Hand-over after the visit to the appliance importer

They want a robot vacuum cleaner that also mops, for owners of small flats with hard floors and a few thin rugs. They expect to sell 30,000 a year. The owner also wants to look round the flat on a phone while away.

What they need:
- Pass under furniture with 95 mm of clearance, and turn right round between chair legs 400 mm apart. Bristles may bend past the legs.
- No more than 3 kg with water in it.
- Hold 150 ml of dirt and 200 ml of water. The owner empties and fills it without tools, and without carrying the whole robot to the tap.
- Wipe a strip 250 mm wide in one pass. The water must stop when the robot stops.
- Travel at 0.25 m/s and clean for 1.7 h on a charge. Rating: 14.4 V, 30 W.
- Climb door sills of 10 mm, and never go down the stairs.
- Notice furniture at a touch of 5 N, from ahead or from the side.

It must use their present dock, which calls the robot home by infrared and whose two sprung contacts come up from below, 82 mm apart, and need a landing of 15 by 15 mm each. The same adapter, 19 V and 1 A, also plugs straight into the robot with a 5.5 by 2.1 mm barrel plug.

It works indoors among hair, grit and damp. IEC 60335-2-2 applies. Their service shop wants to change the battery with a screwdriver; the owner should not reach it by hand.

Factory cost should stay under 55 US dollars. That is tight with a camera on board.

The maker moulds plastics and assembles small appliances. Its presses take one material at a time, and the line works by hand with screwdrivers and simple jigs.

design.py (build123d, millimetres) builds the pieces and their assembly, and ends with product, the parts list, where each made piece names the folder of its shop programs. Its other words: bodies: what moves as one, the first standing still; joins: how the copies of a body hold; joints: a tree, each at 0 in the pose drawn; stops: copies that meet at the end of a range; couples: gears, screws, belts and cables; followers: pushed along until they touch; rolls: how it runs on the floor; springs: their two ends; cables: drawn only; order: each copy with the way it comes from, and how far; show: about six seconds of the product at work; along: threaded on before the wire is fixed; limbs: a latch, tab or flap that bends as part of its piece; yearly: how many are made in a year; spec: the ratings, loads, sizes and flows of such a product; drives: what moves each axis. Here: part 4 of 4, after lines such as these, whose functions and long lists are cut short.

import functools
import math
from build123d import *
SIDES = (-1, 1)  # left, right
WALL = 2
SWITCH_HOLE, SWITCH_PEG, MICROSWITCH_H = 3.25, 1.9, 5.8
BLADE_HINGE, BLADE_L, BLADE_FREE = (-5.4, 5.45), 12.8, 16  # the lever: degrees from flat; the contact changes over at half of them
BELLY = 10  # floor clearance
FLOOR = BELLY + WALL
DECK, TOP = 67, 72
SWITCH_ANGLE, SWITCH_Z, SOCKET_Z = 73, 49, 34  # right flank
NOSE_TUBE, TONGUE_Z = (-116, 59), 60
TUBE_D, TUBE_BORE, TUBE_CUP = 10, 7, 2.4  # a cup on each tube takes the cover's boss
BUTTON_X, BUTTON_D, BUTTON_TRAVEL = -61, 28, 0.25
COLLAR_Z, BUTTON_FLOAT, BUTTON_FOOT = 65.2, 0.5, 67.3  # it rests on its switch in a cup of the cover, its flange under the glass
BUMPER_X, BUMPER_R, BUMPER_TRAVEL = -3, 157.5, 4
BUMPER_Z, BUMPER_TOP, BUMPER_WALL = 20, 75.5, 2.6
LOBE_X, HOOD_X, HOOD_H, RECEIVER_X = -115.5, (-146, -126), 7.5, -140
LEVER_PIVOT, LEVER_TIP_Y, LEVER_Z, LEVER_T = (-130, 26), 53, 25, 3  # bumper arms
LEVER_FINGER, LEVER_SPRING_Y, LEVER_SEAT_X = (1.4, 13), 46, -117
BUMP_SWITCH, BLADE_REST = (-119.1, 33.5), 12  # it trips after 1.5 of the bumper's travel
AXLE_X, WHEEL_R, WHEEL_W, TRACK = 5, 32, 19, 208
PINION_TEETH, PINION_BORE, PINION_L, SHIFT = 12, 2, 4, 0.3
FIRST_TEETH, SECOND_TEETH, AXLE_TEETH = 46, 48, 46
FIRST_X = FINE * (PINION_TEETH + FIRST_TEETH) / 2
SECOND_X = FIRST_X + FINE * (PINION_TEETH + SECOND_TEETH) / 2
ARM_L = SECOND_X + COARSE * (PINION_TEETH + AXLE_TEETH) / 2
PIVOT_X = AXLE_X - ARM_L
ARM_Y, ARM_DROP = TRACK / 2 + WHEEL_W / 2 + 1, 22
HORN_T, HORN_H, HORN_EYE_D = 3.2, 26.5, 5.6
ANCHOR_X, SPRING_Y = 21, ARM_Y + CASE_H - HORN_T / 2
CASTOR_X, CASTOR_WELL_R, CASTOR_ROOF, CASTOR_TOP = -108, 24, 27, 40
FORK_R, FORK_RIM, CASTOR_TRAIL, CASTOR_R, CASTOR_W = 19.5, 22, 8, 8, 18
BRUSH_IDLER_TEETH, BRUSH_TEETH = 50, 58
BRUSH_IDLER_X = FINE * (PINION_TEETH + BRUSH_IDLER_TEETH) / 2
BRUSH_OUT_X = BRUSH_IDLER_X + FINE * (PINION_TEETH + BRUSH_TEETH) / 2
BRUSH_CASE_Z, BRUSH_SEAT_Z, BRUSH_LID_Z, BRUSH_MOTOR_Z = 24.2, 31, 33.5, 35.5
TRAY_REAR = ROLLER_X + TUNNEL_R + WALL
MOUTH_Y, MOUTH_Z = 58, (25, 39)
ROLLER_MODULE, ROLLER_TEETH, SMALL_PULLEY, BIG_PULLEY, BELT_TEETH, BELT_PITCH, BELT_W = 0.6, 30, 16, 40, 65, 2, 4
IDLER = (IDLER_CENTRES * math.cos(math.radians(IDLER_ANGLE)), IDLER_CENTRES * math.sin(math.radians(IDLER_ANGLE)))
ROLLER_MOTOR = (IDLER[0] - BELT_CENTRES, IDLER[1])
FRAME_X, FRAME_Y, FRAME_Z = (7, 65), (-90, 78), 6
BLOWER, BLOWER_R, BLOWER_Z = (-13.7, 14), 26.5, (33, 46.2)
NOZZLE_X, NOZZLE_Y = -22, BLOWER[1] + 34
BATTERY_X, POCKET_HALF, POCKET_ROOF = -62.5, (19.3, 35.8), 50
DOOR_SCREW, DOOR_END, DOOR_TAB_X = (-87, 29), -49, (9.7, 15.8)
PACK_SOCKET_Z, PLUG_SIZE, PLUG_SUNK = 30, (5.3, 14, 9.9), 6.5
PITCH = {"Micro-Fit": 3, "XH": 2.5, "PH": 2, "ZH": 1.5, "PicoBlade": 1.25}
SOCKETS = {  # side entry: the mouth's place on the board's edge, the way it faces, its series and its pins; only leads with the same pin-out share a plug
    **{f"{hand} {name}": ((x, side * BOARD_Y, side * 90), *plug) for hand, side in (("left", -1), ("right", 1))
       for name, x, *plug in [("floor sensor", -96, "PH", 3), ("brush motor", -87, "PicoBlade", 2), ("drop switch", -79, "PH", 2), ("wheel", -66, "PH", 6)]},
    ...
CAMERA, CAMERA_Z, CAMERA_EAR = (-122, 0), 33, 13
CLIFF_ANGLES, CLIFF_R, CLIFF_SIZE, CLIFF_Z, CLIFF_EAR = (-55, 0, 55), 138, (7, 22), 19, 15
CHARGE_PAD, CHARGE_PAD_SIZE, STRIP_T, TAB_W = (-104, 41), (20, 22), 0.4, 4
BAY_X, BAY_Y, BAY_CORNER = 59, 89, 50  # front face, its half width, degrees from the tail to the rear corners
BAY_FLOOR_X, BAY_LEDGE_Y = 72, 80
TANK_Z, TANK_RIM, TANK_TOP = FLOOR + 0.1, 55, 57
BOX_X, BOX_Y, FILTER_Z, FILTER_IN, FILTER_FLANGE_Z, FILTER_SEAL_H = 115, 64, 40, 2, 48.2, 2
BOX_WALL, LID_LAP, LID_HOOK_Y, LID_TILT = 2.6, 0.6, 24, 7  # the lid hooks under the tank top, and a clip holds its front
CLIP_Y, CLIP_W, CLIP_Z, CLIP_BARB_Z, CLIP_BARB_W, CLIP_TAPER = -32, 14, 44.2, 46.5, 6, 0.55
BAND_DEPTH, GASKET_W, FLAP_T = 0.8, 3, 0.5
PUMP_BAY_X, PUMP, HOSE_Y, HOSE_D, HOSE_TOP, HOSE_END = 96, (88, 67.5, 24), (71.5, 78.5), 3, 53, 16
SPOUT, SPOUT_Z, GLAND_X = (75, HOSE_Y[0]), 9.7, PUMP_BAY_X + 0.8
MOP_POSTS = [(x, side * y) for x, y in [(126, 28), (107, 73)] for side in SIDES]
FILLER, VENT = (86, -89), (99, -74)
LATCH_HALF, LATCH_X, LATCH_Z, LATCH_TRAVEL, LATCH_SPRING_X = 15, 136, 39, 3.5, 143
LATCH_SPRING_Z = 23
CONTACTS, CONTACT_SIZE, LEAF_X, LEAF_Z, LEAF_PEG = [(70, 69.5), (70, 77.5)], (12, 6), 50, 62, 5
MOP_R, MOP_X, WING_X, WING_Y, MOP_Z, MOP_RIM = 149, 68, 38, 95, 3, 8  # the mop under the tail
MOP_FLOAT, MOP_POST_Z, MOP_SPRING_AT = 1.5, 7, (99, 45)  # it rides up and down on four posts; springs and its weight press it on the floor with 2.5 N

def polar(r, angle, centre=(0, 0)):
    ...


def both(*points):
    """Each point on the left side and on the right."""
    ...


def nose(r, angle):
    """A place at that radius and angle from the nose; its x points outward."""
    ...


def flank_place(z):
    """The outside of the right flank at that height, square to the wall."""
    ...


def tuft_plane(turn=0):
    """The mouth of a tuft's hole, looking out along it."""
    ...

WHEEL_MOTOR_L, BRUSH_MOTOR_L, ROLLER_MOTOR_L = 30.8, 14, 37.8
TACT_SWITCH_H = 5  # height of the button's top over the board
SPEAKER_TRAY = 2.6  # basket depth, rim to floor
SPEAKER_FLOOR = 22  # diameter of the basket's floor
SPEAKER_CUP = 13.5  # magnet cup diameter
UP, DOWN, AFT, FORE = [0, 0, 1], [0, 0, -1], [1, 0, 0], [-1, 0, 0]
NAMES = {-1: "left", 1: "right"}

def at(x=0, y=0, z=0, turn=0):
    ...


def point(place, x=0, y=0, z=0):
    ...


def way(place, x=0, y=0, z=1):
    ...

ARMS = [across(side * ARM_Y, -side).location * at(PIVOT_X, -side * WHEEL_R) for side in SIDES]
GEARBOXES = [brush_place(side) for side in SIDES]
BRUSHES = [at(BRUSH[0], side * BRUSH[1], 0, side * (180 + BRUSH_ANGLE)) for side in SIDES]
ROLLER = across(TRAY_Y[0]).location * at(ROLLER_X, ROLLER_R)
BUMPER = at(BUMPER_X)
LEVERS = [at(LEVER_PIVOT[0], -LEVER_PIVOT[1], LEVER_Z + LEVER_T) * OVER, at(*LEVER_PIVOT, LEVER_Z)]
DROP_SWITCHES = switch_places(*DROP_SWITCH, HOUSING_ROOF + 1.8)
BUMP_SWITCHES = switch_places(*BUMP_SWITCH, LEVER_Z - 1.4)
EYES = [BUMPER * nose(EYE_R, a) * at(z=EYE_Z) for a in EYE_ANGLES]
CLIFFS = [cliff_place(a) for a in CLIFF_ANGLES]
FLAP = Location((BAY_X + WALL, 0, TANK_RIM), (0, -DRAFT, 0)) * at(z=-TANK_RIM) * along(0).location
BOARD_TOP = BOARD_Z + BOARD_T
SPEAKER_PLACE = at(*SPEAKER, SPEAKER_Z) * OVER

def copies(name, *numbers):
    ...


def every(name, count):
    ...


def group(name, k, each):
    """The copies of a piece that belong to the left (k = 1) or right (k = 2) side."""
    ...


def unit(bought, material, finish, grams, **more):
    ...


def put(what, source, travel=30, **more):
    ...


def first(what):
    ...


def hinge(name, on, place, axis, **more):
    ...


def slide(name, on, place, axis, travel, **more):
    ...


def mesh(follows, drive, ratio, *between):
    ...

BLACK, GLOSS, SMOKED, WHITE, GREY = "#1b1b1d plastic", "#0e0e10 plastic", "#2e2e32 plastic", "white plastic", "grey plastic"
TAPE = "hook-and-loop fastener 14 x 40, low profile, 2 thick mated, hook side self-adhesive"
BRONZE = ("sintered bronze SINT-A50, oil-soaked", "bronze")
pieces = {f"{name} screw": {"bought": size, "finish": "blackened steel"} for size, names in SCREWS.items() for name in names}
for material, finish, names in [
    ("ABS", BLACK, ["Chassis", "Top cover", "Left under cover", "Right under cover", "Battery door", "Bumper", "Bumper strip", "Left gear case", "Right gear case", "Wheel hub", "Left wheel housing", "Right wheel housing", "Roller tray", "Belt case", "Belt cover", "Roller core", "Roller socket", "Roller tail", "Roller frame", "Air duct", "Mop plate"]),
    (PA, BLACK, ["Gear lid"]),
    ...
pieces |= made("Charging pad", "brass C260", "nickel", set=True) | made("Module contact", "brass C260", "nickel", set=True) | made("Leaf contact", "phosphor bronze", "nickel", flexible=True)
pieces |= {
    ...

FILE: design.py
    "Cap bush": unit("sintered bronze bush 3 x 6 x 4", *BRONZE, 0.6),
    "Belt": unit("timing belt GT2, 2 mm pitch, 4 wide, endless, 130 long, 65 teeth", "rubber", "black rubber", 0.7, flexible=True),
    "Bristle tuft": unit("nylon bristle tuft 2.4 x 57, fused at the root", "nylon bristles", BLACK, 0.2, flexible=True),
    "Bristle strip": unit("nylon strip brush with T-foot, 131 long", "nylon bristles", "#303030 plastic", 2.5, flexible=True),
    "Coarse filter": unit("polyester filter mesh 47 x 121", "polyester", "light grey fabric", 0.6),
    "Fine filter": unit("pleated filter H12, 47 x 121 x 8", "paper", "white", 6),
    "Suction hose": unit("silicone hose 3 x 1.6, 62 long", "silicone", "white", 0.4, tube=HOSE_D),
    "Delivery hose": unit("silicone hose 3 x 1.6, 59 long", "silicone", "white", 0.4, tube=HOSE_D),
    "Vent valve": unit("silicone duckbill valve 4, flange 9", "silicone", "red rubber", 0.15),
    "Hook tape": unit(TAPE, "fabric", "black fabric", 0.3),
    "Loop tape": unit(TAPE, "fabric", "white fabric", 0.3),
}

HOSES = ["Suction hose-1", "Delivery hose-1"]
WET_MODULE = ["Tank-1", "Tank top-1", "Inlet flap-1", "Filter frame-1", "Filter seal-1", "Coarse filter-1", "Fine filter-1", "Return spring-3", "Filler plug-1", "Vent valve-1", "Pump-1",
              *every("Tank screw", 6), *every("Mop screw", 4), *every("Mop washer", 4), *every("Mop spring", 2), *HOSES, *every("Module contact", 2)]
MODULE_OUT, CLIP_OPEN, FLAP_OPEN = 160, 6, 60
LID_PIVOT, LID_WAY = [BOX_X + LID_LAP, 0, TANK_RIM], [-0.89, 0, 0.45]
CROSSWISE = [0, -1, 0]  # a positive turn rolls the robot forward
bodies = {
    "frame": ["Chassis-1"],
    "bumper": ["Bumper-1", "Bumper window-1", "Camera window-1", "Receiver window hood-1", "Infrared receiver-1", "Bumper strip-1", *every("Strip screw", 6), *every("Obstacle sensor", 3), *every("Obstacle sensor screw", 3)],
    "castor": ["Castor fork-1", "Castor stem-1", "Castor axle-1"],
    "castor roller": ["Castor roller-1"],
    "roller": ["Roller gear-1", "Roller core-1", "Roller socket-1", "Roller tail-1", "Roller pin-1", *every("Roller blade", 2), *every("Bristle strip", 2)],
    "roller idler": ["Idler pulley-1"],
    "roller rotor": ["Roller motor shaft-1", "Motor pulley-1"],
    "blower": ["Blower impeller-1"],
    "button": ["Button-1"],
    "tact switch": ["Tact switch plunger-1"],
    "power switch": ["Power switch rocker-1"],
    "wet module": WET_MODULE,
    "latch": ["Latch-1"],
    "box lid": ["Debris box lid-1"],
    "mop": ["Mop plate-1", "Cloth backing-1", "Mop cloth-1", *every("Wick", 4), *every("Hook tape", 4), *every("Loop tape", 4)],
}
joints = [
    slide("bumper", "frame", [*NOSE_TUBE, TONGUE_Z], AFT, [0, BUMPER_TRAVEL]),  # a slanting hit also shifts it sideways in its V-slots, so that one switch trips first
    hinge("castor", "frame", [CASTOR_X, 0, CASTOR_ROOF], UP),
    hinge("castor roller", "castor", [CASTOR_X + CASTOR_TRAIL, 0, CASTOR_R], CROSSWISE),
    hinge("roller", "frame", point(ROLLER), CROSSWISE),
    hinge("roller idler", "frame", point(ROLLER, *IDLER, 10), CROSSWISE),
    hinge("roller rotor", "frame", point(ROLLER, *ROLLER_MOTOR), CROSSWISE),
    hinge("blower", "frame", [*BLOWER, BLOWER_Z[0]], DOWN),  # clockwise from above, toward the scroll's outlet
    slide("button", "frame", [BUTTON_X, 0, DECK], DOWN, [-BUTTON_FLOAT, BUTTON_TRAVEL], holds_by="hand"),  # the switch's own spring returns it
    slide("tact switch", "frame", [BUTTON_X, 0, BOARD_TOP + TACT_SWITCH_H], DOWN, [0, BUTTON_TRAVEL]),
    hinge("power switch", "frame", point(flank_place(SWITCH_Z), z=0.75), way(flank_place(SWITCH_Z), 0, 1, 0), range=[0, 22], holds_by=["Power switch-1", "Power switch rocker-1"]),
    slide("wet module", "frame", [BAY_FLOOR_X, 0, FLOOR], AFT, [0, MODULE_OUT], comes_out=True, after={"latch": LATCH_TRAVEL}),
    slide("latch", "wet module", [LATCH_X + 1, 0, LATCH_Z], DOWN, [0, LATCH_TRAVEL]),
    {"name": "box lid", "type": "turn-slide", "on": "wet module", "moves": "box lid", "at": LID_PIVOT, "axis": LID_WAY, "about": [0, 1, 0], "range": {"turn": [0, LID_TILT], "slide": [0, 30]},
     "comes_out": True, "holds_by": ["Debris box lid-1", "Tank-1"], "after": {"latch": LATCH_TRAVEL, "wet module": MODULE_OUT, "lid clip": CLIP_OPEN, "box lid.turn": LID_TILT}},  # it tilts on its hooks, and is drawn forward off them
    slide("mop", "wet module", [*MOP_POSTS[0], MOP_POST_Z], UP, [-MOP_FLOAT, MOP_FLOAT], lifted=True),
]
limbs = [
    {"name": "lid clip", "of": "Debris box lid-1", "box": [[BAY_X - 5, CLIP_Y - CLIP_W, CLIP_Z - 1], [BAY_X + 1, CLIP_Y + CLIP_W, TANK_RIM - 0.1]], "at": [BAY_X - 0.8, CLIP_Y, TANK_RIM], "axis": [0, 1, 0], "range": [0, CLIP_OPEN]},
    {"name": "inlet flap", "of": "Inlet flap-1", "box": [[-BOX_Y, 0, -1], [BOX_Y, MOUTH_Z[1], 1]], "at": point(FLAP, 0, MOUTH_Z[1], FLAP_T / 2), "axis": CROSSWISE, "range": [0, FLAP_OPEN]},
]
stops = [
    {"joint": "bumper", "at": 0, "between": ["Bumper-1", "Chassis-1"]},
    {"joint": "bumper", "at": BUMPER_TRAVEL, "between": ["Bumper-1", "Chassis-1"]},
    {"joint": "button", "at": -BUTTON_FLOAT, "between": ["Button-1", "Top plate-1"]},
    {"joint": "mop", "at": -MOP_FLOAT, "between": ["Mop plate-1", "Mop washer-1"]},
    {"joint": "mop", "at": MOP_FLOAT, "between": ["Mop plate-1", "Tank-1"]},
    {"joint": "latch", "at": 0, "between": ["Latch-1", "Tank top-1"]},
    {"joint": "latch", "at": LATCH_TRAVEL, "between": ["Latch-1", "Tank-1"]},
]
# All gear teeth and gear pins, and the idler pulley's bore, get a PAO-lithium grease for plastics as they are fitted; the belt stays dry
couples = [
    mesh("roller idler", "roller", -ROLLER_TEETH / PINION_TEETH, "Idler pulley-1", "Roller gear-1"),
    {"follows": "roller rotor", "drive": "roller idler", "between": ["Motor pulley-1", "Idler pulley-1"], "belt": "Belt-1"},
]
drives = [
    {"joint": "roller", "by": ["Roller motor-1", "Roller motor shaft-1"], "rated": 0.042, "peak": 0.25, "speed": 7200, "brake": False},
    {"joint": "blower", "by": ["Blower-1", "Blower impeller-1"], "rated": 0.005, "peak": 0.012, "speed": 90000, "brake": False},
]
springs = [
    {"copy": "Return spring-3", "from": ["wet module", [LATCH_SPRING_X, 0, LATCH_SPRING_Z]], "to": ["latch", [LATCH_SPRING_X, 0, LATCH_Z - WALL]]},
    *[{"copy": copy, "from": ["mop", [x, y, MOP_Z + WALL]], "to": ["wet module", [x, y, TANK_Z]]} for copy, (x, y) in zip(every("Mop spring", 2), both(MOP_SPRING_AT))],
]
followers = [{"joint": "tact switch", "between": ["Tact switch plunger-1", "Button-1"], "toward": -1}]
joins = [
    ["Top plate-1", "Top cover-1", "glue"], ["Bumper window-1", "Bumper-1", "glue"], ["Camera window-1", "Bumper window-1", "glue"], ["Receiver window hood-1", "Bumper-1", "glue"], ["Infrared receiver-1", "Bumper-1", "glue"],
    ["Castor stem-1", "Castor fork-1", "press"], ["Castor axle-1", "Castor fork-1", "press"],
    ["Roller bush-1", "Belt case-1", "press"], ["Idler pin-1", "Belt case-1", "press"], ["Motor pulley-1", "Roller motor shaft-1", "press"],
    ["Roller socket-1", "Roller core-1", "glue"], ["Roller tail-1", "Roller core-1", "glue"], ["Roller pin-1", "Roller tail-1", "press"], ["Cap bush-1", "Bearing cap-1", "press"],
    ["Roller frame-1", "Chassis-1", "snap"], ["Power switch-1", "Chassis-1", "snap"],
    ["Inlet gasket-1", "Roller tray-1", "glue"], ["Outlet gasket-1", "Air duct-1", "glue"], ["Blower seal-1", "Blower-1", "glue"], ["Exhaust foam-1", "Chassis-1", "glue"], ["Battery pad-1", "Chassis-1", "glue"],
    ["Speaker gasket-1", "Chassis-1", "glue"], ["Tact switch-1", "Main board-1", "solder"],
    ["Battery plug-1", "Battery-1", "press"],  # its contacts grip the pack's pins; its latch is not drawn
    ["Inlet flap-1", "Tank-1", "glue"], *[[c, "Mop plate-1", "press"] for c in every("Wick", 4)],
    ["Tank top-1", "Tank-1", "weld"],  # ultrasonic, along the walls and round the screws; the bead that melts is not drawn
    ["Filler plug-1", "Tank top-1", "press"], ["Vent valve-1", "Tank top-1", "press"], ["Pump-1", "Tank-1", "glue"],
    *[[c, "Filter frame-1", "glue"] for c in ("Coarse filter-1", "Filter seal-1")], ["Mop cloth-1", "Cloth backing-1", "sew"],
    *[[c, "Pump-1", "press"] for c in HOSES], ["Delivery hose-1", "Tank-1", "press"],
    *[[c, "Chassis-1", "stake"] for c in every("Charging pad", 2)], *[[c, "Tank top-1", "stake"] for c in every("Module contact", 2)],  # their tabs are folded over, not peened
    *[[c, "Mop plate-1", "glue"] for c in every("Hook tape", 4)], *[[c, "Cloth backing-1", "sew"] for c in every("Loop tape", 4)],
]
wheel_steps, brush_steps = [], []
for k, side in enumerate(SIDES, 1):
    n, arm, box = NAMES[side], ARMS[k - 1], GEARBOXES[k - 1]
    case, housing, outboard, inboard = f"{n.title()} gear case-1", f"{n.title()} wheel housing-1", [0, side, 0], [0, -side, 0]
    c = lambda name: f"{name}-{k}"
    bodies |= {
        f"{n} arm": [case, c("Gear lid"), c("Wheel motor"), c("Wheel encoder"), c("Axle bush"), *group("Gear lid screw", k, 3), *group("Wheel motor screw", k, 2), *group("Gear pin", k, 2)],
        f"{n} wheel": [c("Axle gear"), c("Wheel hub"), c("Tyre"), c("Wheel screw")],
        f"{n} second gear": [c("Second gear")],
        f"{n} first gear": [c("First gear")],
        f"{n} wheel rotor": [c("Wheel motor shaft"), c("Pinion")],
        f"{n} drop switch": [c("Drop switch lever")],
        f"{n} brush": [c("Brush gear"), c("Side brush"), c("Side brush screw"), *group("Bristle tuft", k, 3)],
        f"{n} brush idler": [c("Brush idler gear")],
        f"{n} brush rotor": [c("Brush motor shaft"), f"Pinion-{k + 2}"],
        f"{n} bumper arm": [c("Bumper arm")],
        f"{n} bumper switch": [c("Bumper switch lever")],
    }
    joints += [
        hinge(f"{n} arm", "frame", point(arm), [0, 1, 0], range=[0, ARM_DROP], lifted=True),
        hinge(f"{n} wheel", f"{n} arm", point(arm, ARM_L, 0, -1 - WHEEL_W / 2), CROSSWISE),
        hinge(f"{n} second gear", f"{n} arm", point(arm, SECOND_X, 0, 8), CROSSWISE),
        hinge(f"{n} first gear", f"{n} arm", point(arm, FIRST_X, 0, 5), CROSSWISE),
        hinge(f"{n} wheel rotor", f"{n} arm", point(arm), CROSSWISE),
        hinge(f"{n} drop switch", "frame", point(DROP_SWITCHES[k - 1], *BLADE_HINGE, MICROSWITCH_H / 2), way(DROP_SWITCHES[k - 1], z=-1), range=[0, BLADE_FREE]),
        hinge(f"{n} brush", "frame", point(box, BRUSH_OUT_X, 0, BRUSH_CASE_Z), [0, 0, side]),
        hinge(f"{n} brush idler", "frame", point(box, BRUSH_IDLER_X, 0, BRUSH_SEAT_Z), [0, 0, side]),
        hinge(f"{n} brush rotor", "frame", point(box, z=BRUSH_MOTOR_Z), [0, 0, side]),
        hinge(f"{n} bumper arm", "frame", point(LEVERS[k - 1]), [0, 0, -side], range=[0, 10.6]),
        hinge(f"{n} bumper switch", "frame", point(BUMP_SWITCHES[k - 1], *BLADE_HINGE, MICROSWITCH_H / 2), way(BUMP_SWITCHES[k - 1], z=-1), range=[BLADE_REST - BLADE_FREE, BLADE_REST]),
    ]
    stops += [{"joint": f"{n} arm", "at": 0, "between": [c("Gear lid"), housing]}, {"joint": f"{n} arm", "at": ARM_DROP, "between": [case, housing]}]
    couples += [
        mesh(f"{n} second gear", f"{n} wheel", -AXLE_TEETH / PINION_TEETH, c("Second gear"), c("Axle gear")),
        mesh(f"{n} first gear", f"{n} second gear", -SECOND_TEETH / PINION_TEETH, c("First gear"), c("Second gear")),
        mesh(f"{n} wheel rotor", f"{n} first gear", -FIRST_TEETH / PINION_TEETH, c("Pinion"), c("First gear")),
        mesh(f"{n} brush idler", f"{n} brush", -BRUSH_TEETH / PINION_TEETH, c("Brush idler gear"), c("Brush gear")),
        mesh(f"{n} brush rotor", f"{n} brush idler", -BRUSH_IDLER_TEETH / PINION_TEETH, f"Pinion-{k + 2}", c("Brush idler gear")),
    ]
    followers += [
        {"joint": f"{n} drop switch", "between": [c("Drop switch lever"), case], "toward": -1},
        {"joint": f"{n} bumper arm", "between": [c("Bumper arm"), "Bumper-1"], "toward": -1},
        {"joint": f"{n} bumper switch", "between": [c("Bumper switch lever"), c("Bumper arm")], "toward": -1},
    ]
    drives += [
        {"joint": f"{n} wheel", "by": [c("Wheel motor"), c("Wheel motor shaft")], "rated": 0.11, "peak": 0.4, "speed": 500, "brake": False},
        {"joint": f"{n} brush", "by": [c("Brush motor"), c("Brush motor shaft")], "rated": 0.02, "peak": 0.08, "speed": 1500, "brake": False},
    ]
    spring_z, lever_z = WHEEL_R + HORN_H, LEVER_Z + LEVER_T / 2
    springs += [
        {"copy": c("Wheel spring"), "from": [f"{n} arm", [PIVOT_X + HORN_EYE_D / 2, side * SPRING_Y, spring_z]], "to": ["frame", [ANCHOR_X, side * SPRING_Y, spring_z]]},
        {"copy": c("Return spring"), "from": [f"{n} bumper arm", [LEVER_PIVOT[0] - 1, side * LEVER_SPRING_Y, lever_z]], "to": ["frame", [LEVER_SEAT_X, side * LEVER_SPRING_Y, lever_z]]},
    ]
    joins += [
        [c("Axle bush"), case, "press"], *[[pin, case, "press"] for pin in group("Gear pin", k, 2)], [c("Tyre"), c("Wheel hub"), "press"],  # the tyre is stretched over the hub's barbs
        [c("Pinion"), c("Wheel motor shaft"), "press"], [f"Pinion-{k + 2}", c("Brush motor shaft"), "press"], [c("Brush gear pin"), c("Brush case"), "press"],
        [c("Felt washer"), f"{n.title()} under cover-1", "glue"],
        *[[t, c("Side brush"), "press"] for t in group("Bristle tuft", k, 3)],  # the tufting machine drives each in with a wire staple
    ]
    wheel_steps += [
        {"group": f"{n} wheel", "steps": [first(c("Wheel hub")), put(c("Tyre"), outboard)]},
        {"group": f"{n} arm", "steps": [
            first(case), put([c("Axle bush"), *group("Gear pin", k, 2)], outboard), put([c("Wheel motor"), c("Wheel encoder"), c("Wheel motor shaft")], inboard, 50),
            put(group("Wheel motor screw", k, 2), outboard), put(c("Pinion"), outboard), put(c("First gear"), outboard), put(c("Second gear"), outboard), put(c("Axle gear"), outboard, 40),
            put(c("Gear lid"), outboard), put(group("Gear lid screw", k, 3), outboard), put(f"@{n} wheel", inboard), put(c("Wheel screw"), inboard)]},
        put(f"@{n} arm", UP, 80), put(housing, UP, 50), put(copies("Housing screw", k, k + 2, k + 4), UP, 45),
        put([c("Drop switch"), c("Drop switch lever")], UP), put(c("Drop switch screw"), UP), put(c("Wheel spring"), UP),
    ]
    brush_steps += [
        {"group": f"{n} brush drive", "steps": [first(c("Brush lid")), put([c("Brush motor"), c("Brush motor shaft")], UP), put(group("Brush motor screw", k, 2), DOWN), put(f"Pinion-{k + 2}", DOWN)]},
        {"group": f"{n} brush gearbox", "steps": [first(c("Brush case")), put(c("Brush gear pin"), UP), put(c("Brush gear"), UP, 40), put(c("Brush idler gear"), UP), put(f"@{n} brush drive", UP)]},
        put(f"@{n} brush gearbox", UP, 70), put(group("Brush case screw", k, 3), UP, 45),
        {"group": f"{n} under cover", "steps": [first(f"{n.title()} under cover-1"), put(c("Felt washer"), UP)]},
        put(f"@{n} under cover", DOWN), put(copies("Door screw", k, k + 2), DOWN),
        {"group": f"{n} brush", "steps": [first(c("Side brush")), *[put(t, way(BRUSHES[k - 1] * tuft_plane(a).location), 15) for t, a in zip(group("Bristle tuft", k, 3), (0, 120, 240))]]},
    ]

LEFT, RIGHT, OUTWARD = [0, -1, 0], [0, 1, 0], way(flank_place(SWITCH_Z))
INWARD = [-v for v in OUTWARD]
order = [
    first("Chassis-1"), put(every("Charging pad", 2), DOWN), put(every("Cliff sensor", 3), UP, 60), put(every("Cliff sensor screw", 3), UP, 60), put(["Speaker-1", "Speaker cone-1", "Speaker gasket-1", "Speaker terminals-1"], UP, 60),
    put("Charging socket-1", OUTWARD), put("Socket nut-1", INWARD, 13), put(["Power switch-1", "Power switch rocker-1"], OUTWARD),
    {"group": "castor", "steps": [first("Castor fork-1"), put("Castor roller-1", DOWN), put("Castor axle-1", RIGHT, 40)]},
    put("@castor", DOWN), put("Castor stem-1", UP, 50),
    *[put([f"Bumper switch-{k}", f"Bumper switch lever-{k}"], UP, 50) for k in (1, 2)], put(every("Bumper switch screw", 2), UP, 50),
    put(every("Bumper arm", 2), UP, 50), put(every("Pivot washer", 2), UP, 50), put(every("Pivot screw", 2), UP, 50), put(every("Return spring", 2), UP, 50),
    {"group": "roller drive", "steps": [
        first("Belt case-1"), put(["Roller bush-1", "Idler pin-1"], LEFT), put(["Roller motor-1", "Roller motor shaft-1"], RIGHT, 30), put(every("Roller motor screw", 2), LEFT), put("Motor pulley-1", LEFT)]},
    {"group": "roller unit", "steps": [
        first("Roller tray-1"), put("@roller drive", LEFT, 60), put(every("Belt case screw", 2), LEFT), put("Roller gear-1", LEFT), put("Idler pulley-1", LEFT), put("Belt-1", LEFT),
        put("Belt cover-1", LEFT), put(every("Belt cover screw", 3), LEFT), put("Inlet gasket-1", AFT)]},
    put("@roller unit", UP, 70), put(every("Tray screw", 3), UP, 50),
    *wheel_steps, *brush_steps,
    put(every("Blower mount", 2), UP, 50), put(["Blower-1", "Blower impeller-1"], UP, 60), put(every("Blower screw", 2), UP, 45), put("Exhaust foam-1", UP, 45), put("Blower seal-1", UP),
    {"group": "duct", "steps": [first("Air duct-1"), put("Outlet gasket-1", AFT)]}, put("@duct", UP), put(every("Duct screw", 2), UP),
    put("Camera-1", UP, 45), put(every("Camera screw", 2), UP, 45),
    {"group": "board", "steps": [first("Main board-1"), put(["Tact switch-1", "Tact switch plunger-1"], UP)]}, put("@board", UP), put(every("Board screw", 4), UP),
    {"group": "window", "steps": [first("Bumper window-1"), put("Camera window-1", AFT, 170)]},
    {"group": "strip", "steps": [first("Bumper strip-1"), put(every("Obstacle sensor", 3), UP, 40), put(every("Obstacle sensor screw", 3), UP, 40)]},
    {"group": "bumper", "steps": [first("Bumper-1"), put("@window", FORE, 150), put("Infrared receiver-1", UP), put("Receiver window hood-1", UP), put("@strip", DOWN, 60), put(every("Strip screw", 6), DOWN, 60)]},
    {"put": ["@bumper"], "path": [[0, 0, TUBE_CUP - 0.1], [-170, 0, 0]]},  # its tongues drop over the chassis' tubes, which then hold it against its springs
    {"group": "tank top", "steps": [first("Tank top-1"), put([*every("Module contact", 2), "Vent valve-1", "Filler plug-1"], UP)]},
    {"group": "filters", "steps": [first("Filter frame-1"), put("Filter seal-1", DOWN), put("Coarse filter-1", UP), put("Fine filter-1", UP)]},
    {"group": "wet module", "steps": [
        first("Tank-1"), put(["Pump-1", "Return spring-3"], UP, 45), put(HOSES, UP, 45), put("Latch-1", UP, 40), put("@tank top", UP), put(every("Tank screw", 6), UP),
        {"put": ["Inlet flap-1"], "path": [[12, 0, 0], [0, 0, 40]]}, put("@filters", UP), put("Debris box lid-1", LID_WAY, 40, turn={"at": LID_PIVOT, "axis": [0, 1, 0], "angle": LID_TILT})]},
    put("@wet module", AFT, MODULE_OUT),  # on the line it slides in last, with its mop on and its latch held down
    {"group": "top", "steps": [first("Top cover-1"), put(every("Leaf contact", 2), DOWN), put(every("Leaf screw", 2), DOWN)]},
    put("@top", UP, 40), put(every("Cover screw", 6), DOWN, 70), put("Button-1", UP), put("Top plate-1", UP),
    {"group": "battery", "steps": [first("Battery-1"), put("Battery plug-1", LEFT)]}, put("Battery pad-1", DOWN, 60), put("@battery", DOWN, 60),
    {"put": ["Battery door-1"], "turn": {"at": [BATTERY_X, DOOR_END, FLOOR], "axis": FORE, "angle": 5}, "path": [[0, 3.3, -0.3], [0, 0, -30]]}, put("Door screw-5", DOWN),
    {"group": "bearing cap", "steps": [first("Bearing cap-1"), put("Cap bush-1", LEFT)]},
    {"group": "roller", "steps": [
        first("Roller core-1"), put([*every("Roller blade", 2), *every("Bristle strip", 2)], RIGHT, 140), put("Roller socket-1", LEFT), put("Roller tail-1", RIGHT), put("Roller pin-1", RIGHT), put("@bearing cap", RIGHT)]},
    {"put": ["@roller"], "path": [[0, 4.2, 0], [0, 0, -50]]},
    {"group": "frame", "steps": [first("Roller frame-1"), put("Roller lip-1", DOWN), put(every("Lip screw", 4), DOWN)]},
    {"put": ["@frame"], "turn": {"at": [FRAME_X[0], 0, FLOOR], "axis": [0, 1, 0], "angle": 8}, "path": [[1.2, 0, -0.1], [0, 0, -30]]},  # hooked in at the front and swung up until the latches click
    put("@left brush", DOWN), put("@right brush", DOWN), put(every("Side brush screw", 2), DOWN),
    {"group": "mop", "steps": [first("Mop plate-1"), put([*every("Wick", 4), *every("Mop spring", 2)], UP)]},
    put("@mop", DOWN), put(every("Mop washer", 4), DOWN), put(every("Mop screw", 4), DOWN), *[put([f"Hook tape-{k}", f"Loop tape-{k}"], DOWN) for k in (1, 2, 3, 4)], put("Cloth backing-1", DOWN), put("Mop cloth-1", DOWN),
]

# Supply rails
#   BAT   14.4 V, 6.3 A   the pack, by the battery lead and a 6.3 A fuse
#   VM    14.4 V, 6.3 A   BAT through the main MOSFET: wheel and roller bridges, brush and blower outputs; 1.7 A in use, 6.2 A with every motor at its peak
#   CHG   19 V, 1 A       the two floor pads, the side socket or else VM, each through a diode: the charger chip, which holds 16.8 V and 0.8 A by itself and so wakes a flat pack
#   +5V   5 V, 1 A        step-down converter on CHG: camera (switched), pump, speaker amplifier
#   +3V3  3.3 V, 0.2 A    regulator on +5V: controller, gyroscope, encoders, optical sensors
# Loads and inputs, each with its own lead to the socket of its name
#   wheel motors     a bridge each, limited to 0.7 A; two Hall channels come back in the same six-core lead
#   roller motor     a bridge, limited to 3.3 A, and an 8.5 A plug; the controller reads its shunt and stops it in a jam
#   brush motors, pump     a MOSFET and a freewheel diode each; the pump's current crosses to the wet module by the leaf contacts
#   blower           its own driver: supply, speed command and speed signal; the controller holds it to 8 W
#   drop and bumper switches, floor sensors, obstacle sensors, receiver, camera, speaker     pins of the controller
# The side switch carries only the main MOSFET's gate current; it opens VM and so cuts every drive. The top button and the drop switches stop them through the controller.
# There are no brakes. Each lead ends in a keyed plug that fits only sockets of its own pin-out; only the pack's is drawn


def socket(name, pin=0):
    """Where a lead leaves its socket on the main board, so many pins from its middle, and its direction."""
    (x, y, angle), series, pins = SOCKETS[name]
    return ["frame", point(at(x, y, BOARD_TOP + 2.4, angle), 0, pin * PITCH[series]), way(at(turn=angle), 1, 0, 0)]


def lead(d, colour, start, via, end, arrives, body="frame"):
    return {"d": d, "finish": f"{colour} plastic", "through": [start, *[[start[0], list(p)] for p in via], [body, list(end), arrives]]}


def twin(name, via, ends, arrives, d=1.2):
    """A black and a red wire side by side, each to its own terminal; the red one is on the socket's plus pin."""
    wires = []
    for colour, pin, end in zip(("black", "red"), (1, -1), ends):
        start, beside = socket(name, pin * (SOCKETS[name][2] - 1) / 2), []
        for before, here, after in zip([start[1], *via], via, [*via[1:], end]):
            x, y = polar(0.8 * pin, math.degrees(math.atan2(after[1] - before[1], after[0] - before[0])) + 90, here)
            beside.append([round(x, 1), round(y, 1), here[2]])
        wires.append(lead(d, colour, start, beside, end, arrives))
    return wires


def on_bumper(r, angle, z):
    return point(BUMPER * nose(r, angle), z=z)


def switch_tags(place):
    """The tops of a microswitch's common and normally open terminals."""
    return [point(at(z=0.6) * place, x, -4.2, MICROSWITCH_H / 2) for x in (-5.08, 0)]


EYE_TOP, EYE_SIDE = 7, 6.5
roller_back, speaker_tags = ROLLER * at(*ROLLER_MOTOR, -ROLLER_MOTOR_L - 3.5), SPEAKER_PLACE * at(0, -(SPEAKER_FLOOR + SPEAKER_CUP) / 4, -SPEAKER_TRAY - 1.3)
cables = [
    # The pack's lead has a loop of slack: it follows the pack out of the door, and is unplugged there
    *[lead(d, colour, socket("battery", k), [(-29.5, -41 + 3 * k, 52), (-31, -45 + 2.2 * k, 36), (-41, -52 + 2 * k, 26 + 2 * k), (-56, -53, 29 + 3 * k)], (BATTERY_X, PLUG_SUNK - 32 - PLUG_SIZE[1], PACK_SOCKET_Z + 3 * k), RIGHT) for k, d, colour in [(-1, 1.8, "black"), (0, 1, "white"), (1, 1.8, "red")]],
    *twin("power switch", [(-36, 67, 59), (-10, 76, 58), (32, 84, 57), (46, 96, 55), (46, 112, 54), (39, 123, 50)], [point(flank_place(SWITCH_Z), x, 0, -16.5) for x in (5, 0)], OUTWARD),
    *twin("charging socket", [(-45, 69, 58), (-15, 82, 52), (32, 84, 47), (48, 98, 41), (43, 121, 35)], [point(flank_place(SOCKET_Z), x, 0, -13) for x in (1.5, -1.5)], OUTWARD, 1.4),
    lead(1.4, "black", socket("charging pads", 0.5), [(-116, -33, 53), (-113, -41, 38)], (CHARGE_PAD[0] - 8.5, -CHARGE_PAD[1], FLOOR + STRIP_T), DOWN),
    lead(1.4, "red", socket("charging pads", -0.5), [(-116, -28, 53), (-110, -20, 47), (-105, 10, 46), (-109, 34, 39), (-112, 41, 26)], (CHARGE_PAD[0] - 8.5, CHARGE_PAD[1], FLOOR + STRIP_T), DOWN),
    lead(1.6, "black", socket("roller motor", 0.5), [(-18, -22, 56), (-2, -28, 45)], point(roller_back, 9.2, 1.25), DOWN),
    lead(1.6, "red", socket("roller motor", -0.5), [(-27, -24, 56), (-19, -28, 44)], point(roller_back, -9.2, 1.25), DOWN),
    *[lead(1.1, colour, socket("blower", k), [(-30.5, -11.5 + 2 * k, 54), (-30 + 1.3 * k, -17, 41), (-29 + 1.3 * k, -9, 29)], (*polar(16, 215 + 6 * k, BLOWER), BLOWER_Z[0] - 13), [0.1, 0.6, -0.8]) for k, colour in zip((-1.5, -0.5, 0.5, 1.5), ("red", "black", "blue", "yellow"))],
    # The pump's lead hangs in a loop, so that it is plugged in before the top cover comes down
    *twin("pump", [(-24, 44, 59), (-8, 50, 53), (-3, 54, 36), (0, 64, 33), (3, 69, 50), (14, 71, 60), (30, 74, 61)], [(LEAF_X - 4, y, LEAF_Z - STRIP_T / 2) for x, y in CONTACTS[::-1]], AFT, 1),
    *[lead(1, colour, ["wet module", [x - 4.5, y, TANK_RIM - STRIP_T], DOWN], [(x + 0.5, y + 3, 47), (80 - pin, 89 + pin, 45)], (PUMP[0] - 2 * pin, PUMP[1] + 29, PUMP[2] + 13.7), DOWN, "wet module") for colour, pin, (x, y) in zip(("red", "black"), SIDES, CONTACTS)],
    *twin("speaker", [(-48, -64, 60), (-15, -68, 58), (24, -72, 56), (45, -85, 53), (56, -100, 42)], [point(speaker_tags, x) for x in (1.35, -1.35)], DOWN, 1),
    lead(2, "grey", socket("camera"), [(-119, -19, 55), (-124, -17, 46)], (CAMERA[0] - 4, -9, CAMERA_Z + 10), RIGHT),
    lead(1.8, "white", socket("front floor sensor"), [(-120, 29, 56), (-133, 19, 47), (-138, 12, 33)], point(CLIFFS[1], 0, -7, CLIFF_Z + 4), DOWN),
    # The middle obstacle sensor's leads leave it sideways, under and behind the camera's lens
    lead(2.4, "grey", socket("bumper"), [(-121, 17, 55), (-134, 22, 52), (-145, 20, 44), (-150, 15, 35)], point(EYES[1], -1.4, -EYE_SIDE, 5), LEFT, "bumper"),
    lead(1.6, "white", ["bumper", point(EYES[1], -1.6, EYE_SIDE, 5.5), LEFT], [on_bumper(147.5, -5, 37), on_bumper(147.5, -5, 50), on_bumper(143, -2, 61)], (BUMPER_X + RECEIVER_X, 0, BUMPER_TOP - 3), UP, "bumper"),
]
for k, side in enumerate(SIDES):
    n = NAMES[side]
    aside = lambda *points: [(x, side * y, z) for x, y, z in points]
    cables += [
        lead(2.8, "black", socket(f"{n} wheel"), aside((-63, 67, 59), (-51, 77, 58), (-39, 79, 50)), point(ARMS[k], 9, -side * 4.5, -WHEEL_MOTOR_L - 4.4), DOWN, f"{n} arm"),
        *twin(f"{n} drop switch", aside((-78, 75, 59), (-72, 100, 59), (-52, 107, 61), (-30, 110, 63)), switch_tags(DROP_SWITCHES[k])[::side], DOWN, 1),
        *twin(f"{n} brush motor", aside((-86, 64, 58)), [point(GEARBOXES[k], 12, y, BRUSH_MOTOR_Z + BRUSH_MOTOR_L + 2.5) for y in (2, -2)[::side]], DOWN, 1),  # wired the other way round on the left, so that both brushes sweep inward
        *twin(f"{n} bumper switch", aside((-118, 39, 54), (-116, 33, 41)), switch_tags(BUMP_SWITCHES[k]), DOWN, 1),
        lead(1.8, "white", socket(f"{n} floor sensor"), aside((-96, 68, 59), (-92, 90, 54), (-80, 110, 43)), point(CLIFFS[2 * k], 0, 7, CLIFF_Z + 4), DOWN),
        lead(1.6, "white", ["bumper", point(EYES[1], 1, -EYE_SIDE * side, 5.5), [0, side, 0]], [on_bumper(150, side * 5.5, 35), on_bumper(145, side * 8, 42), *[on_bumper(144.5, side * a, 49) for a in (13, 23, 35, 47)], on_bumper(149, side * 56, 46)], point(EYES[2 * k], 0, 0, EYE_TOP), DOWN, "bumper"),
    ]

product = {
    "name": "Robot vacuum cleaner and mop",
    "yearly": 30000,
    "pieces": pieces, "bodies": bodies, "joins": joins, "joints": joints, "limbs": limbs, "stops": stops, "couples": couples, "followers": followers, "springs": springs,
    "drives": drives, "cables": cables, "order": order,
    "rolls": {"along": FORE, "wheels": [["left wheel", "Tyre-1"], ["right wheel", "Tyre-2"], ["castor roller", "Castor roller-1"]]},
    "show": [
        {"move": {"button": BUTTON_TRAVEL}, "seconds": 0.3},
        {"move": {"button": 0, "roll": 250, "left brush": 720, "right brush": 720, "roller": 1440, "blower": 2880, "inlet flap": FLAP_OPEN}, "seconds": 2.5, "steady": True},
        {"move": {"bumper": BUMPER_TRAVEL}, "seconds": 0.3},
        {"move": {"bumper": 0, "castor": 180, "roll": 100, "left brush": 1080, "right brush": 1080, "roller": 2160, "blower": 4320}, "seconds": 1.3},
        {"move": {"inlet flap": 0, "latch": LATCH_TRAVEL}, "seconds": 0.3},
        {"move": {"wet module": MODULE_OUT}, "seconds": 1},
        {"move": {"lid clip": CLIP_OPEN}, "seconds": 0.2},
        {"move": {"box lid.turn": LID_TILT}, "seconds": 0.2},
        {"move": {"box lid.slide": 30}, "seconds": 0.4},
    ],
    "spec": {
        "grams": 2500, "volts": 14.4, "watts": 30, "run_hours": 1.7,
        "flows": [
            {"of": "air", "in": [TRAY_REAR - 1, 0, sum(MOUTH_Z) / 2], "out": [BOX_X - 20, 0, FILTER_Z - 3], "open": {"inlet flap": FLAP_OPEN}, "bore": 10},  # from the roller into the debris box, under the filters
            {"of": "air", "in": [BOX_X - 20, BLOWER[1], TANK_RIM - 2.5], "out": [NOZZLE_X - 9, NOZZLE_Y - 3, sum(BLOWER_Z) / 2], "bore": 4},  # from over the filters through the blower
            {"of": "water", "in": [*FILLER, TANK_RIM - 8], "out": [PUMP[0], HOSE_Y[1], PUMP[2] + 17], "bore": 0.8},  # from the tank to the pump
            {"of": "water", "in": [PUMP[0], HOSE_Y[0], PUMP[2] + 17], "out": [*SPOUT, BELLY], "bore": 0.8},  # from the pump to the mop's grooves
        ],
    },
}
